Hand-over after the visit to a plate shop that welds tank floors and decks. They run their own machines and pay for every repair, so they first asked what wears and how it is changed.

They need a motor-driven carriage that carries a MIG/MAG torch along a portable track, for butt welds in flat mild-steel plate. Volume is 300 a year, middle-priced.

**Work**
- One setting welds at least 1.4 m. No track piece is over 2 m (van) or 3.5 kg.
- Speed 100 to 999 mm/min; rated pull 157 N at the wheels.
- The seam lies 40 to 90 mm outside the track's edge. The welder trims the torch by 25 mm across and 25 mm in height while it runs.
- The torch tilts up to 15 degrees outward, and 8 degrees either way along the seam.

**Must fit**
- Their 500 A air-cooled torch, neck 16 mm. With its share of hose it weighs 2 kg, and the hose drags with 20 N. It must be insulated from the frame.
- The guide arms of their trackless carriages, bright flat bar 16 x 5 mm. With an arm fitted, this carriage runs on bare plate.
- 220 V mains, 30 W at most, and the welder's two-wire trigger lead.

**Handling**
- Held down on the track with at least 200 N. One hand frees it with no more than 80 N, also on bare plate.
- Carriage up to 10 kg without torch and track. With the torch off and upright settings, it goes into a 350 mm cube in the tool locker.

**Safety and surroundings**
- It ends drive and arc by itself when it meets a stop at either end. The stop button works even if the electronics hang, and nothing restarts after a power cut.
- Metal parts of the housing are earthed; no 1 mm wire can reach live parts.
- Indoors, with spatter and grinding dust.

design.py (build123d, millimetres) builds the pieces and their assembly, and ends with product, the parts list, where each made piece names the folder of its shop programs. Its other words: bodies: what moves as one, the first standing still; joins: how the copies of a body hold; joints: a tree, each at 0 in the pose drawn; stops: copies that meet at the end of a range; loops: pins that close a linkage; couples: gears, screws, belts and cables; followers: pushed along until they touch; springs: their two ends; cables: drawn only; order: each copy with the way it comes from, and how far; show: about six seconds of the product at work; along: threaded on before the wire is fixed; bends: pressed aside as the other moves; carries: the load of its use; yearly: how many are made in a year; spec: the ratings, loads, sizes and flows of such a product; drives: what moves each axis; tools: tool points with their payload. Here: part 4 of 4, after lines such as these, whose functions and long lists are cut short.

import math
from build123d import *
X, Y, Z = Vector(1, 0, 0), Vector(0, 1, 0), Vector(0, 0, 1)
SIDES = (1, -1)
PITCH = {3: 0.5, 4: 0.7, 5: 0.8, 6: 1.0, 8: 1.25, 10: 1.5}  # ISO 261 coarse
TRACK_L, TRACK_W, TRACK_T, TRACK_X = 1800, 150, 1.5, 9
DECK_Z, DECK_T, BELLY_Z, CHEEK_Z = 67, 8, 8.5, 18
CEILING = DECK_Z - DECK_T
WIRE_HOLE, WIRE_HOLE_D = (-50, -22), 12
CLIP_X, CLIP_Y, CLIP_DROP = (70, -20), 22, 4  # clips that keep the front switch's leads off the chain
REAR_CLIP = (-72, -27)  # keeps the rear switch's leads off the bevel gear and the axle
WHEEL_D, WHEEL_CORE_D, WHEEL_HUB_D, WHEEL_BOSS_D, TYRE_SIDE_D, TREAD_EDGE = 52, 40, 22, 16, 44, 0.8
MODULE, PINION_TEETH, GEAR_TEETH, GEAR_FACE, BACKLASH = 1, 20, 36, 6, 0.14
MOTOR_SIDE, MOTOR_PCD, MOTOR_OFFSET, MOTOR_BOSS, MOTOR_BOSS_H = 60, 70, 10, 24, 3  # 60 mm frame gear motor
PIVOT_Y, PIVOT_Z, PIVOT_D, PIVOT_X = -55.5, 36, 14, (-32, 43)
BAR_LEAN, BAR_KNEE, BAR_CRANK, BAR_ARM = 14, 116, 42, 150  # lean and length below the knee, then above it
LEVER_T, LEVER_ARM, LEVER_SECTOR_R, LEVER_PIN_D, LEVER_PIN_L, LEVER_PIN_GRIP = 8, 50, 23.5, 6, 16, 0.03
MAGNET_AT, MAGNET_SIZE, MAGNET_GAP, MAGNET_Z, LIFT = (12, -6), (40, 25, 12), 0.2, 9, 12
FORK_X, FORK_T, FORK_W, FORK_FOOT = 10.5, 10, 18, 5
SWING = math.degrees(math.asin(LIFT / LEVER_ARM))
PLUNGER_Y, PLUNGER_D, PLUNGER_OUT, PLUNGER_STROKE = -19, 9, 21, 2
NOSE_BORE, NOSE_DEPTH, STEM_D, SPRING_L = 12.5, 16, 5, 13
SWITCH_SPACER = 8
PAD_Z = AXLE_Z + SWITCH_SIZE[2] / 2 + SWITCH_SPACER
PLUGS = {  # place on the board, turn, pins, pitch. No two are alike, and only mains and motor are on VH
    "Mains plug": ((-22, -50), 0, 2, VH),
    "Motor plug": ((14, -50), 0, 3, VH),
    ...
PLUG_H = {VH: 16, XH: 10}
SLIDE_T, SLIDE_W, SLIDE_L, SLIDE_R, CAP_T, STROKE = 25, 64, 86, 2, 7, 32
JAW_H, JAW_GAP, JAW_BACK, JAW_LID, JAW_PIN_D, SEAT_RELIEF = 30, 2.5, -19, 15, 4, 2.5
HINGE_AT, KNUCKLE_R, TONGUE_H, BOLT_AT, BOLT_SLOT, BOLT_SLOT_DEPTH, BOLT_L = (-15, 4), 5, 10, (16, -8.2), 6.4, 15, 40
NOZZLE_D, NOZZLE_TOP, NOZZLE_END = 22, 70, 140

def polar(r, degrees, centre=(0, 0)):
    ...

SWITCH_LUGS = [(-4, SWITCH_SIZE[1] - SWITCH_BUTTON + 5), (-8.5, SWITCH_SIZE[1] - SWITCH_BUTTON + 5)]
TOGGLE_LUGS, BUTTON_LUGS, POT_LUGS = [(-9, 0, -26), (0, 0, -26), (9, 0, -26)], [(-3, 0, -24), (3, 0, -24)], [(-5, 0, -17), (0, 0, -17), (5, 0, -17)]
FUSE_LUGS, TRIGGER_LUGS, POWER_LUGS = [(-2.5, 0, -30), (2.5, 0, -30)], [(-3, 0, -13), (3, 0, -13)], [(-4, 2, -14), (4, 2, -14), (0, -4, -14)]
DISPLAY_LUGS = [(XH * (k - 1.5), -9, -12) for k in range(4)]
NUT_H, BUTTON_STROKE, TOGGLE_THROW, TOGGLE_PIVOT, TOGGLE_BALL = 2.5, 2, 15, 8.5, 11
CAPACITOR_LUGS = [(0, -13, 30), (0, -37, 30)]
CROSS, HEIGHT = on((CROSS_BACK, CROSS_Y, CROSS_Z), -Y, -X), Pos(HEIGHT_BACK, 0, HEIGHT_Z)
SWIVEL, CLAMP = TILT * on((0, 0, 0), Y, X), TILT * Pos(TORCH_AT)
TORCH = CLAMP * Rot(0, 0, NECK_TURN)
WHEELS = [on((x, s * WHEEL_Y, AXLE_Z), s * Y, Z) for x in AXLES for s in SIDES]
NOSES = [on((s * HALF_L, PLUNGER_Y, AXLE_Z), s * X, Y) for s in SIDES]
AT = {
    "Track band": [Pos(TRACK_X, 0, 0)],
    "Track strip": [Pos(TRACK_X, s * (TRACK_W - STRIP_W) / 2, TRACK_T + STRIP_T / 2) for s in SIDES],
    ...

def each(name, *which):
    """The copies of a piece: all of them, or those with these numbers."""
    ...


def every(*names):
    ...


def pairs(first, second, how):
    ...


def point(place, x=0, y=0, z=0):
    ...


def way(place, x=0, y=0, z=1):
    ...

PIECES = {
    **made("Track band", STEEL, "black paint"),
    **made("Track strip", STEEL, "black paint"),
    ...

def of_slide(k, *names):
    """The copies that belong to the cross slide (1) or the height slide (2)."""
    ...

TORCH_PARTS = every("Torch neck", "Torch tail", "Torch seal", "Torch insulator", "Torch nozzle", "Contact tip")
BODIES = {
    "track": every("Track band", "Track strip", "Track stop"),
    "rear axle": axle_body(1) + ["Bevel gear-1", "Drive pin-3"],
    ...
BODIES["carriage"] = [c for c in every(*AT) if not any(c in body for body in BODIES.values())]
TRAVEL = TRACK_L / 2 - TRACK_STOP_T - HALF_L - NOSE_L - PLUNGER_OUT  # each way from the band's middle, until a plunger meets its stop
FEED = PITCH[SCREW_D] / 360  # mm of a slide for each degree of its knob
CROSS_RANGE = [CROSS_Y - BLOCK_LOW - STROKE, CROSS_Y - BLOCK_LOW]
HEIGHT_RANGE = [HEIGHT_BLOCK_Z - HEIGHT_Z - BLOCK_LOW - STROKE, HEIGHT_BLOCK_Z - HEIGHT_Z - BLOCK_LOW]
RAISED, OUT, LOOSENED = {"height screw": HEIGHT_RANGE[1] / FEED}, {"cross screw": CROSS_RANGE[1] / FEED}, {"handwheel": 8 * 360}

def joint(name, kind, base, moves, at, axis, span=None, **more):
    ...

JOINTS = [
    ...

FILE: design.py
    joint("swing bolt", "hinge", "clamp", "swing bolt", point(CLAMP, *BOLT_AT), way(CLAMP), (-112, 0), holds_by=["Handwheel-1", "Moving jaw-1"], after=LOOSENED),
    joint("handwheel", "screw", "swing bolt", "handwheel", point(CLAMP, BOLT_AT[0], JAW_LID), Y, (0, 17 * 360), pitch=PITCH[6], comes_out=True),
    joint("jaw", "hinge", "clamp", "moving jaw", point(CLAMP, *HINGE_AT), way(CLAMP), (0, 116), holds_by=["Handwheel-1", "Moving jaw-1"], after={**LOOSENED, "swing bolt": -90}),
]

JOINS = [
    *pairs(every("Track strip", "Track stop"), ["Track band-1"], "weld"),  # spot welds
    *pairs(each("Bearing inner ring"), each("Axle", 1, 1, 2, 2), "press"),
    *pairs(each("Pinion bearing inner ring"), ["Bevel pinion-1"], "press"),
    *pairs(each("Tyre"), each("Wheel centre"), "overmould"),
    *pairs(each("Drive pin"), each("Axle", 1, 2, 1), "press"),
    *pairs(each("Drive pin"), every("Sprocket", "Bevel gear"), "press"),
    *pairs(each("Handle pin"), ["Handle shaft-1"], "press"),
    *pairs(each("Handle pin"), every("Handle bar", "Inner lever"), "press"),
    *pairs(every("Rear handle bush", "Front handle bush"), every("Rear lever holder", "Front lever holder"), "press"),
    *pairs(each("Holder dowel"), each("Rear lever holder", 1, 1) + each("Front lever holder", 1, 1), "press"),
    ["Lever pin-1", "Inner lever-1", "press"],
    *pairs(each("Yoke bush"), ["Magnet yoke-1"], "press"),
    ["Grip-1", "Grip core-1", "press"],
    ["Slot cover-1", "Chassis-1", "glue"],
    *pairs(each("Magnet"), ["Magnet yoke-1"], "glue"),
    *pairs(each("Clinch nut"), each("Box side", 1, 1) + each("Box shell", 1, 1), "press"),
    *pairs(each("Lip nut"), each("Box shell") * 4 + each("Box side") * 6, "press"),
    ["Earth stud-1", "Panel-1", "press"],
    *pairs(each("Work angle nut"), ["Angle bracket-1"], "press"),
    *pairs(each("Standoff"), ["Box side-1"], "press"),
    *pairs(every(*PLUGS), ["Main board-1"], "solder"),  # only the header is soldered, and the plug pulls off it
    ["Speed knob-1", "Potentiometer shaft-1", "press"],
    ["Display-1", "Panel-1", "glue"],
    ["Grommet-1", "Chassis-1", "press"],
    *pairs(each("Cable clip"), ["Chassis-1"], "glue"),
    *pairs(each("Slide bush"), each("Slide cap"), "press"),
    *pairs(each("Block bush"), each("Slide block", 1) * 4 + each("Slide block", 2) * 4, "press"),
    *pairs(each("Slide nut"), each("Slide block"), "press"),
    *pairs(each("Guide bar") * 2, each("Slide cap", 1, 1, 3, 3, 2, 2, 4, 4), "glue"),  # retaining compound of medium strength, which lets a cap be drawn off
    *pairs(each("Pedestal dowel"), ["Pedestal-1"], "press"),
    *pairs(each("Knob pin"), each("Slide screw"), "press"),
    *pairs(each("Knob pin"), each("Star knob"), "press"),
    *pairs(each("Jaw pin"), ["Fixed jaw-1"], "press"),
]


# ---- wiring
def lug(name, tip, out=(0, 0, -1), k=0):
    return Vector(point(AT[name][k], *tip)), Vector(way(AT[name][k], *out))


def pin(name, k):
    _, _, pins, pitch = PLUGS[name]
    return lug(name, (pitch * (k - (pins - 1) / 2), 0, PLUG_H[pitch]), (0, 0, 1))


def outlet(x, z):
    return lug("Gear motor", (x, -MOTOR_SIDE / 2 - 2, z), (0, -1, 0))


def wire(d, colour, start, end, *over):
    """A lead over points; a point with a way is passed in that way."""
    given = [start, *[stop if len(tuple(stop)) == 2 else (stop, None) for stop in over], (end[0], -end[1])]
    stops = [Vector(p) for p, _ in given]
    ways = [given[k][1] or ((b - stops[k - 1]).normalized() + (stops[k + 1] - b).normalized()).normalized() for k, b in enumerate(stops)]
    return {"d": d, "finish": f"{colour} plastic", "through": [["carriage", list(p), list(w)] for p, w in zip(stops, ways)]}


def beside(name, tip):
    """Where a wire meets a lug sideways, coming from the board."""
    return Vector(point(AT[name][0], *tip)) + Z * 0.8, -Y


def switch_lead(k, n):
    """Lead n of end switch k: up to the ceiling, along it to the grommet, and up through the box."""
    (hole_x, hole_y), apart, slot = WIRE_HOLE, 3 * n - 1.5, 2 * k + n
    start = lug("End switch", (*SWITCH_LUGS[n], 0), (0, 1, 0), k)
    run = CEILING - CLIP_DROP
    if k == 0:
        below = [(start[0].X, 17, 38), (88, CLIP_Y + apart, run - 1), *[(x + s * 6, CLIP_Y + apart, run) for x in CLIP_X for s in SIDES], (-44 - apart, 14, run - 1), (-48.5 - apart, -6, 51)]
    else:  # back between the switch and its pad, behind the spacer sleeve
        (clip_x, clip_y), gap = REAR_CLIP, PAD_Z - SWITCH_SPACER / 2
        below = [((start[0].X, 12.5, 32), Z), ((start[0].X, 8, gap), -Y), (-98 + apart, -5, gap), (-87, -14 + apart, gap + 1), (-82, -23 + apart, 49),
                 *[((clip_x + s * 3, clip_y + apart, run), X) for s in (-1, 1)], (-58, hole_y - 1 + apart, run - 2)]
    x, y = hole_x + 1.8 - 3.6 * k, hole_y + apart
    end = pin("End switch plug", slot)
    return wire(SIGNAL, "yellow", start, end, *below, (x, y, CEILING - 1), ((x, y, DECK_Z), Z), (x, y, DECK_Z + 4), (x - 3, y - 4, 98), (-70, -40, 112 + slot), (-84, end[0].Y + 8, 135), (-84, end[0].Y, 167))


def u_turn(a, b, z, out):
    """A half circle that joins two upright legs at the height z."""
    a, b = Vector(*a, z), Vector(*b, z)
    return [(a, out), ((a + b + out * (b - a).length) / 2, (b - a).normalized()), (b, -out)]


def hank(lane, back=False):
    """The service loop of a signal lead, which hangs in front of the motor."""
    (low, high), (a, b) = HANK_Z, [(HANK_X + lane * HANK_PITCH, y) for y in HANK_Y[::-1 if back else 1]]
    return [((*a, high), -Z), *u_turn(a, b, low, -Z), ((*b, high), Z)]


def arch(y):
    """The service loop of a mains lead, which stands behind the sockets."""
    (low, high), (a, b) = ARCH_Z, [(x, y) for x in ARCH_X]
    return [((*a, low), Z), *u_turn(a, b, high, Z), ((*b, low), -Z)]


def looped(colour, start, end, *over):
    return wire(SIGNAL, colour, start, end, *over, end[0] + Vector(13, 0, -3))

# Supply and stop circuit
#   Mains, 220 V AC 0.15 A: power socket -> 2 A fuse in the live core -> mains plug. Its earth pin goes to an earth screw of its own on the chassis.
#   Earth: a second screw on the chassis is wired to the panel's stud. The box's shell and side are bonded by their screws, through toothed washers and clinch nuts. The floor has a screw of its own into the chassis.
#   5 V 0.6 A: module PS1 on the main board, from the mains. It feeds the controller, the display, the opto triac and the relay coils, 0.3 A in all.
#   Motor, 6 W 0.1 A: triac Q1 (4 A) sets the speed. Relay K1 joins it to the forward winding or relay K3 to the backward one; with both dropped the motor is cut off.
#     Three leads go to the motor plug, and the run capacitor's two are crimped in with those of the windings.
#   Tachogenerator: two leads to the tacho plug, an input of the controller. The motor has no brake: the carriage works on flat plate.
#   Welder: relay K2 closes the two pins of the trigger socket (48 V 1 A at most) through the trigger plug, on an island of its own.
#   Start button, normally open: pulls in relay K4, which holds itself and feeds the opto triac and the coils of K1, K2 and K3.
#   Stop button, normally closed: lies before K4, so it cuts motor and arc without the controller, and they stay off until the next start. So does a loss of mains.
#   End switches, normally closed (end switch plug): each lies in the feed of the coil that drives toward it; the controller senses that and ends the weld.
#   Weld toggle (button plug), direction toggle and speed potentiometer (speed plug): inputs of the controller.
#   Display: 5 V, ground, clock and data from the display plug.
#   Every lead from the panel is 200 mm long or more, so it is plugged in and earthed with the panel lying before the box.
#   Plugs and ring terminals are crimped, the end switches' plug once its leads are through the grommet's membrane. Lugs take lead-free solder, Sn96.5Ag3Cu0.5.
MAINS, SIGNAL = 1.7, 1.2  # 0.5 and 0.2 mm2, both insulated for 300 V
HANK_X, HANK_PITCH, HANK_Y, HANK_Z = -64, 1.3, (-14, -36), (120, 164)
ARCH_X, ARCH_Z = (-58, -41), (140, 182)
EARTH_LUGS = [lug("Earth terminal", (0, 13, 1.75), (0, 1, 0), k) for k in range(3)]
CABLES = [
    wire(MAINS, "brown", lug("Power socket", POWER_LUGS[0]), lug("Fuse holder", FUSE_LUGS[0]), (-79, -44, 130), (-78, -35, 160)),
    wire(MAINS, "brown", lug("Fuse holder", FUSE_LUGS[1]), pin("Mains plug", 0), ((-72, -39, 165), -Z), *u_turn((-70, -41), (ARCH_X[0], -54), 138, -Z)[:2], *arch(-54), (-52, -58, 110), (-73, -60, 103)),
    wire(MAINS, "blue", lug("Power socket", POWER_LUGS[1]), pin("Mains plug", 1), (-66, -52, 122), *arch(-48), (-52, -49, 110), (-73, -49, 103)),
    wire(MAINS, "green", lug("Power socket", POWER_LUGS[2]), EARTH_LUGS[0], ((-66, -54, 113), X), *arch(-62), (-51, -65, 106), (-70, -66, 96), (-79, -67, 80)),
    wire(MAINS, "green", EARTH_LUGS[2], EARTH_LUGS[1], ((-53, -72, 96), Z), *arch(-68), (-45, -68, 96), (-53, -67, 80)),
    *[wire(MAINS, colour, outlet(4 * (1 - k), 70), pin("Motor plug", k), (-68 - 3 * k, -21 + 3 * k, 124), (-77, -26 + 6 * k, 103)) for k, colour in enumerate(("black", "red", "white"))],
    *[wire(MAINS, "red", lug("Run capacitor", tip, (0, 0, 1)), pin("Motor plug", 2 - k), (-68, -22 - 22 * k, 107), (-75, -11 - 12 * k, 100)) for k, tip in enumerate(CAPACITOR_LUGS)],
    *[wire(SIGNAL, "blue", outlet(6 * k - 3, 88), pin("Tacho plug", k), (-76 + 4 * k, -16, 165), (-83, -10 + 2 * k, 174)) for k in (0, 1)],
    *[looped("orange", lug("Trigger socket", tip), pin("Trigger plug", 2 * k), (-73 + 3 * k, -50, 148), *hank(k, True)[1:], (-74, -24, 174 + 2 * k), (-74, -50, 160)) for k, tip in enumerate(TRIGGER_LUGS)],
    *[looped("grey", lug("Speed potentiometer", tip), pin("Speed plug", k), (-70 + 3 * k, -40, 186), *hank(2 + k, True), (-66, -28 - 2 * k, 180)) for k, tip in enumerate(POT_LUGS)],
    *[looped("violet", lug("Direction toggle", tip), pin("Speed plug", 3 + k), (-74 + 7 * k, -14, 180), *hank(5 + k), (-66, -42 - 2 * k, 181)) for k, tip in enumerate(TOGGLE_LUGS)],
    *[looped("red", beside("Stop button", tip), pin("Button plug", k), (-63 + 5 * k, -4, 190), *hank(16 + k), (-62, -38 + 2 * k, 181)) for k, tip in enumerate(BUTTON_LUGS)],
    *[looped("black", beside("Start button", tip), pin("Button plug", 2 + k), (-86 + 4 * k, -1, 189), (-70, -10, 179 + 2 * k), *hank(8 + k), (-66, -34 + 2 * k, 181)) for k, tip in enumerate(BUTTON_LUGS)],
    *[looped("white", lug("Weld toggle", tip), pin("Button plug", 4 + k), (-94 - 2 * k, 32, 180), (-91 - 2 * k, 8, 180), (-72, -7, 176 + 2 * k), *hank(10 + k), (-66, -30 + 2 * k, 181)) for k, tip in enumerate(TOGGLE_LUGS[:2])],
    *[looped("grey", beside("Display", tip), pin("Display plug", k), (-77 + 1.5 * k, 22, 202), (-77 + 1.5 * k, 4, 197), (-70 + 1.5 * k, -7, 185), *hank(12 + k), (-64, -22 + 2 * k, 182)) for k, tip in enumerate(DISPLAY_LUGS)],
    *[switch_lead(k, n) for k in (0, 1) for n in (0, 1)],
]


def put(names, side, travel=40, **more):
    return {"put": names, "from": list(side), "travel": travel, **more}


def group(name, side, travel, *steps):
    return [{"group": name, "steps": list(steps)}, put([f"@{name}"], side, travel)]


def first(name):
    return {"put": [name]}


def screwed(name, *which, travel=25):
    """A step for each way that these copies come from, along their own axes."""
    sides = {}
    for copy in each(name, *which):
        sides.setdefault(tuple(round(v, 4) + 0.0 for v in way(AT[name][int(copy.rpartition("-")[2]) - 1])), []).append(copy)
    return [put(names, side, travel) for side, names in sides.items()]


def slide_steps(k, slide, housing):
    """One slide, from its block to the plate on that block's legs."""
    up, cap, bush = Vector(way(slide)), 2 * k - 1, 4 * k - 3
    return [
        first(f"Slide block-{k}"),
        *screwed("Block bush", *range(bush, bush + 4)),
        *screwed("Slide nut", k),
        *screwed("Gib screw, thread lock", k, travel=10),
        put([housing], up, 100),
        *group(f"far cap {k}", -up, 20, first(f"Slide cap-{cap + 1}"), put(each("Slide bush", cap + 1), up, 15)),
        *screwed("Cap screw", *range(4 * cap + 1, 4 * cap + 5)),
        put(of_slide(k, "Guide bar"), up, 100),
        put(of_slide(k, "Slide screw"), up, 100),
        *group(f"knob cap {k}", up, 40, first(f"Slide cap-{cap}"), put(each("Slide bush", cap), -up, 15)),
        *screwed("Cap screw", *range(4 * cap - 3, 4 * cap + 1)),
        put(of_slide(k, "Slide cover"), -up, 110),
        *screwed("Slide cover screw", *range(4 * k - 3, 4 * k + 1), travel=12),
        put(of_slide(k, "Knob washer"), up, 25),
        put(of_slide(k, "Wave washer"), up, 25),
        put(of_slide(k, "Star knob"), up, 25),
        *screwed("Knob pin", k),
        put(each(("Cross plate", "Height plate")[k - 1]), way(slide, 1, 0, 0), 10),
        *screwed("Cross plate screw", *range(4 * k - 3, 4 * k + 1)),
    ]


def bearing(k, name="Bearing"):
    return each(f"{name} inner ring", k) + each(f"{name} outer ring", k)


def axle_steps(k):
    """The axle comes with one bearing, through the hubs that are held for it in turn; the other bearing is pressed on against its washer."""
    return [
        put(each("Sprocket", k), -Z, 45),
        *group(f"axle {k}", -Y, 145, first(f"Axle-{k}"), put(bearing(2 * k), -Y, 40)),
        put(each("Support washer", k), Y, 40),
        put(bearing(2 * k - 1), Y, 40),
    ]


def wheel_steps(k):
    out = way(WHEELS[k - 1])
    return [
        put(each("Wheel key", k), Z, 4),
        *group(f"wheel {k}", out, 30, first(f"Wheel centre-{k}"), put(each("Tyre", k), out, 25)),  # the tyre is moulded onto its centre
        put(each("Wheel cap", k), out, 10),
        *screwed("Wheel screw, thread lock", k),
    ]


CARRIAGE_STEPS = [
    first("Chassis-1"),
    put(each("Cable clip"), -Z, 60),
    *group("rear holder", -Z, 60, first("Rear lever holder-1"), put(each("Rear handle bush"), X, 15), *screwed("Holder dowel", 1, 2)),
    *group("front holder", -Z, 60, first("Front lever holder-1"), put(each("Front handle bush"), X, 20), *screwed("Holder dowel", 3, 4),
           *[put(each("Ball plunger", k) + each("Plunger ball", k), X, 25) for k in (1, 2)]),
    *screwed("Holder screw, thread lock"),
    put(each("Slot cover"), Z, 5),
    put(each("Handle bar"), (0, *polar(1, 90 - BAR_LEAN)), 60),
    {"group": "lever", "steps": [first("Inner lever-1"), put(each("Lever pin"), -X, 20)]},
    {"put": ["@lever"], "path": [[-2, 0, 0], [0, 0, -60]]},
    put(each("Set collar"), -Z, 45),
    put(each("Handle shaft"), -X, 160),
    put(each("Handle pin") + each("Collar set screw, thread lock"), -Z, 40),
    put(each("Bevel gear"), -Z, 45),
    *axle_steps(1),
    *axle_steps(2),
    *screwed("Bearing plate"),
    *screwed("Bearing plate screw"),
    put(each("Drive pin"), -Z, 35),
    {"put": each("Chain"), "in_place": "opened"},  # at its connecting link
    put(each("Tensioner stud, thread lock"), -Z, 60),
    put(each("Tensioner back nut"), -Z, 35),
    put(each("Tensioner washer", 1, 2), -Z, 35),
    put(each("Chain tensioner"), -Z, 30),
    *screwed("Tensioner washer", 3, 4),
    *screwed("Tensioner nut"),
    {"group": "magnet", "steps": [first("Magnet yoke-1"), put(each("Yoke bush"), -Z, 20), put(each("Slotted bracket"), Z, 20), *screwed("Bracket screw, thread lock"),
                                 *[put([block], -Z, 20) for block in each("Magnet")]]},
    {"put": ["@magnet"], "path": [[-7.5, 0, 0], [0, 0, -50]]},
    put(each("Magnet post, thread lock"), -Z, 50),
    *group("pedestal", Z, 30, first("Pedestal-1"), put(each("Pedestal dowel"), Z, 35)),
    *group("slides", Z, 60,
           *slide_steps(1, CROSS, "Cross slide housing-1"),
           *group("height slide", -X, 20, *slide_steps(2, HEIGHT, "Height slide housing-1")), *screwed("Saddle screw"),
           put(each("Extension plate"), -X, 20), *screwed("Reach washer"), *screwed("Reach screw")),
    put(each("Pedestal screw"), -Z, 90),
    put(each("Spacer sleeve"), -Z, 35),
    *[put(each("End switch", k) + each("End switch button", k), -Z, 30) for k in (1, 2)],
    put(each("End switch screw"), -Z, 45),
    *screwed("Plunger spring"), *screwed("Plunger"), *screwed("Plunger housing", travel=45), *screwed("Plunger housing screw"),
    put(each("Grommet"), Z, 15),
    *group("pinion", Z, 35, first("Bevel pinion-1"), put(bearing(1, "Pinion bearing"), Z, 25), *screwed("Pinion spacer"), *screwed("Pinion outer spacer"),
           put(bearing(2, "Pinion bearing"), Z, 25)),
    *screwed("Pinion shim"),
    put(every("Gear motor", "Motor shaft"), Z, 40),
    *screwed("Motor screw", travel=70),
    put(each("Bottom cover"), -Z, 20),
    *screwed("Bottom cover screw"),
    put(each("Box floor"), Z, 130),
    put(each("Run capacitor"), Z, 20),
    put(each("Capacitor screw"), Z, 30),
    # The box's clinch nuts and standoffs are pressed in before it is coated
    *group("side", -X, 60, first("Box side-1"), put(each("Clinch nut", 1, 2), Z, 10), *screwed("Lip nut", *range(5, 11), travel=4), put(each("Standoff"), -X, 15),
           *group("board", X, 30, first("Main board-1"), put(every(*PLUGS), X, 20)), *screwed("Board screw")),
    *group("shell", Z, 160, first("Box shell-1"), put(each("Clinch nut", 3, 4), Z, 10), *screwed("Lip nut", *range(1, 5), travel=4)),
    *screwed("Bonding washer"), *screwed("Box screw"), *screwed("Back screw"),
    # The earth leads hang on the panel, which lies before the open box while they are screwed down and the plugs go in
    put(each("Earth washer", 1, 2, 4), Z, 20), put(each("Earth terminal", 1, 2), Z, 20), put(each("Earth screw"), Z, 30),
    {"group": "panel", "steps": [first("Panel-1"), put(each("Earth stud"), -Y, 15),
           *screwed("Earth washer", 3), *screwed("Earth terminal", 3), *screwed("Earth nut"),
           put(every("Direction toggle", "Weld toggle", "Speed potentiometer", "Potentiometer shaft", "Display"), -Z, 25),
           put(every("Toggle washer", "Potentiometer washer"), Z, 25), put(each("Control nut", 1, 2) + each("Potentiometer nut"), Z, 25),
           put(every("Speed knob", "Knob inlay"), Z, 25), *[put(each("Toggle boot", k) + each("Toggle lever", k), Z, 25) for k in (1, 2)],
           put(every("Start button", "Start button cap"), Z, 30), put(every("Stop button", "Stop button cap"), Z, 30),
           put(each("Control nut", 3, 4), -Z, 25),
           put(every("Fuse holder", "Trigger socket", "Power socket"), -Y, 35), *screwed("Socket screw"),
           put(each("Control nut", 5) + every("Trigger socket nut", "Socket nut"), Y, 30)]},
    {"put": ["@panel"], "path": [[0, 0, 30], [0, -160, 0]]},
    *screwed("Panel screw", travel=12), *screwed("Top washer"), *screwed("Top screw", travel=12),
    *[step for k in range(1, 5) for step in wheel_steps(k)],
    *screwed("Guard spacer"), put(each("Spatter guard"), Y, 20), *screwed("Guard screw"), *screwed("Guard thumb screw"),
    *screwed("Guide holder"), *screwed("Guide holder screw"), *screwed("Guide cover"), *screwed("Guide cover screw"), *screwed("Guide set screw, thread lock"),
    *screwed("Grip core"), put(each("Grip nut, thread lock"), -X, 15), *screwed("Grip", travel=100),
    *group("holder", -X, 20,
           first("Fixed jaw-1"), put(each("Insulating plate"), -Y, 10), put(each("Swivel block"), -Y, 10), put(each("Insulating bush"), -Y, 15), *screwed("Jaw screw, thread lock"),
           *group("angle", -Y, 20, first("Angle bracket-1"), *screwed("Work angle nut", travel=8)), *screwed("Travel angle washer"), *screwed("Travel angle screw"),
           put(TORCH_PARTS, Y, 30), put(each("Moving jaw"), Y, 30), put(each("Swing bolt"), way(CLAMP, 1, 0, 0), 20),
           put(each("Jaw pin"), way(CLAMP, z=-1), 32), *screwed("Handwheel")),
    *screwed("Work angle washer"), *screwed("Work angle screw"),
]

MAGNET_PULL, HOSE_PULL, CARRIED, HAND = 335, 20, 90, 200

product = {
    "name": "Track-guided MIG/MAG welding carriage",
    "yearly": 300,
    "pieces": PIECES,
    "bodies": BODIES,
    "joins": JOINS,
    "joints": JOINTS,
    "stops": [
        *[{"joint": "travel", "at": TRACK_X + s * TRAVEL, "between": [f"Plunger-{k}", f"Track stop-{k}"]} for k, s in enumerate(SIDES, 1)],
        {"joint": "magnet lift", "at": 0, "between": ["Yoke bush-1", "Magnet post, thread lock-1"]},
        {"joint": "magnet lift", "at": LIFT, "between": ["Slotted bracket-1", "Chassis-1"]},
        {"joint": "cross slide", "at": CROSS_RANGE[0], "between": ["Slide nut-1", "Slide screw-1"]},
        {"joint": "cross slide", "at": CROSS_RANGE[1], "between": ["Slide block-1", "Slide cap-2"]},
        {"joint": "height slide", "at": HEIGHT_RANGE[0], "between": ["Slide nut-2", "Slide screw-2"]},
        {"joint": "height slide", "at": HEIGHT_RANGE[1], "between": ["Slide block-2", "Slide cap-4"]},
        *[{"joint": f"{end} plunger", "at": at, "between": [f"Plunger-{k}", other]}
          for k, end in ((1, "front"), (2, "rear")) for at, other in ((0, f"Plunger housing-{k}"), (PLUNGER_STROKE, "Chassis-1"))],
    ],
    "loops": [{"between": ["magnet", "handle"], "type": "slot", "at": [FORK_X, PIVOT_Y + LEVER_ARM, PIVOT_Z], "axis": list(X), "along": list(Y)}],
    "couples": [
        {"follows": "rear axle", "drive": "travel", "ratio": 360 / (math.pi * WHEEL_D), "between": ["Tyre-1", "Track band-1"], "friction": True},
        {"follows": "front axle", "drive": "rear axle", "between": ["Sprocket-2", "Sprocket-1"], "belt": "Chain-1"},
        {"follows": "motor shaft", "drive": "rear axle", "ratio": GEAR_TEETH / PINION_TEETH, "between": ["Bevel pinion-1", "Bevel gear-1"]},
        {"follows": "cross slide", "drive": "cross screw", "ratio": FEED, "between": ["Slide nut-1", "Slide screw-1"]},
        {"follows": "height slide", "drive": "height screw", "ratio": FEED, "between": ["Slide nut-2", "Slide screw-2"]},
    ],
    "followers": [
        *[{"joint": f"detent {k}", "between": [f"Plunger ball-{k}", "Inner lever-1"], "toward": -1} for k in (1, 2)],
        *[{"joint": f"{end} switch button", "between": [f"End switch button-{k}", f"Plunger-{k}"], "toward": -1} for k, end in ((1, "front"), (2, "rear"))],
    ],
    "springs": [{"copy": f"Plunger spring-{k}", "from": ["carriage", point(NOSES[k - 1])], "to": [f"{end} plunger", point(NOSES[k - 1], z=SPRING_L)]} for k, end in ((1, "front"), (2, "rear"))],
    "bends": [["Slot cover-1", "Handle bar-1"]],
    "drives": [{"joint": "travel", "by": ["Gear motor-1", "Motor shaft-1"], "rated": 157, "peak": 168, "speed": 999 / 60}],
    "tools": [{"on": "Contact tip-1", "at": point(TORCH, z=2 - NOZZLE_END), "payload_kg": 2}],  # the torch with part of its hose, an estimate
    "carries": [{"on": ["Torch neck-1"], "newtons": HOSE_PULL}],
    "cables": CABLES,
    "order": [first("Track band-1"), put(each("Track strip"), Z, 10), put(each("Track stop"), Z, 10), *group("carriage", Z, 60, *CARRIAGE_STEPS)],
    "show": [
        {"move": {"magnet handle": SWING, **RAISED}, "seconds": 0.8},
        {"move": {"magnet handle": 0, **OUT, "work angle": 20, "travel angle": 10}, "seconds": 0.8},
        {"move": {"work angle": 0, "travel angle": 0, "height screw": 0, "speed knob": -120, "direction toggle": TOGGLE_THROW}, "seconds": 0.8},
        {"move": {"start button": BUTTON_STROKE}, "seconds": 0.2},
        {"move": {"travel": 300, "start button": 0}, "seconds": 2, "steady": True},
        {"move": {"stop button": BUTTON_STROKE, "direction toggle": -TOGGLE_THROW}, "seconds": 0.3},
        {"move": {"travel": 0, "stop button": 0, "cross screw": 0}, "seconds": 1.6, "steady": True},
    ],
    "spec": {
        "grams": 11650, "size": [TRACK_L, None, None], "volts": 220, "watts": 30,
        "work": [
            {"drive": "magnet handle", "by": "arm", "out": "magnet lift", "travel": LIFT, "newtons": MAGNET_PULL},
            {"drive": "cross screw", "by": "finger", "out": "cross slide", "travel": STROKE, "newtons": HOSE_PULL},
            {"drive": "height screw", "by": "finger", "out": "height slide", "travel": STROKE, "newtons": HOSE_PULL},
        ],
        "loads": [
            {"on": "Magnet yoke-1", "newtons": MAGNET_PULL, "way": list(-Z)},
            {"on": "Grip-1", "newtons": CARRIED, "way": list(Z)},
            {"joint": "magnet handle", "newtons": HAND},
        ],
    },
}
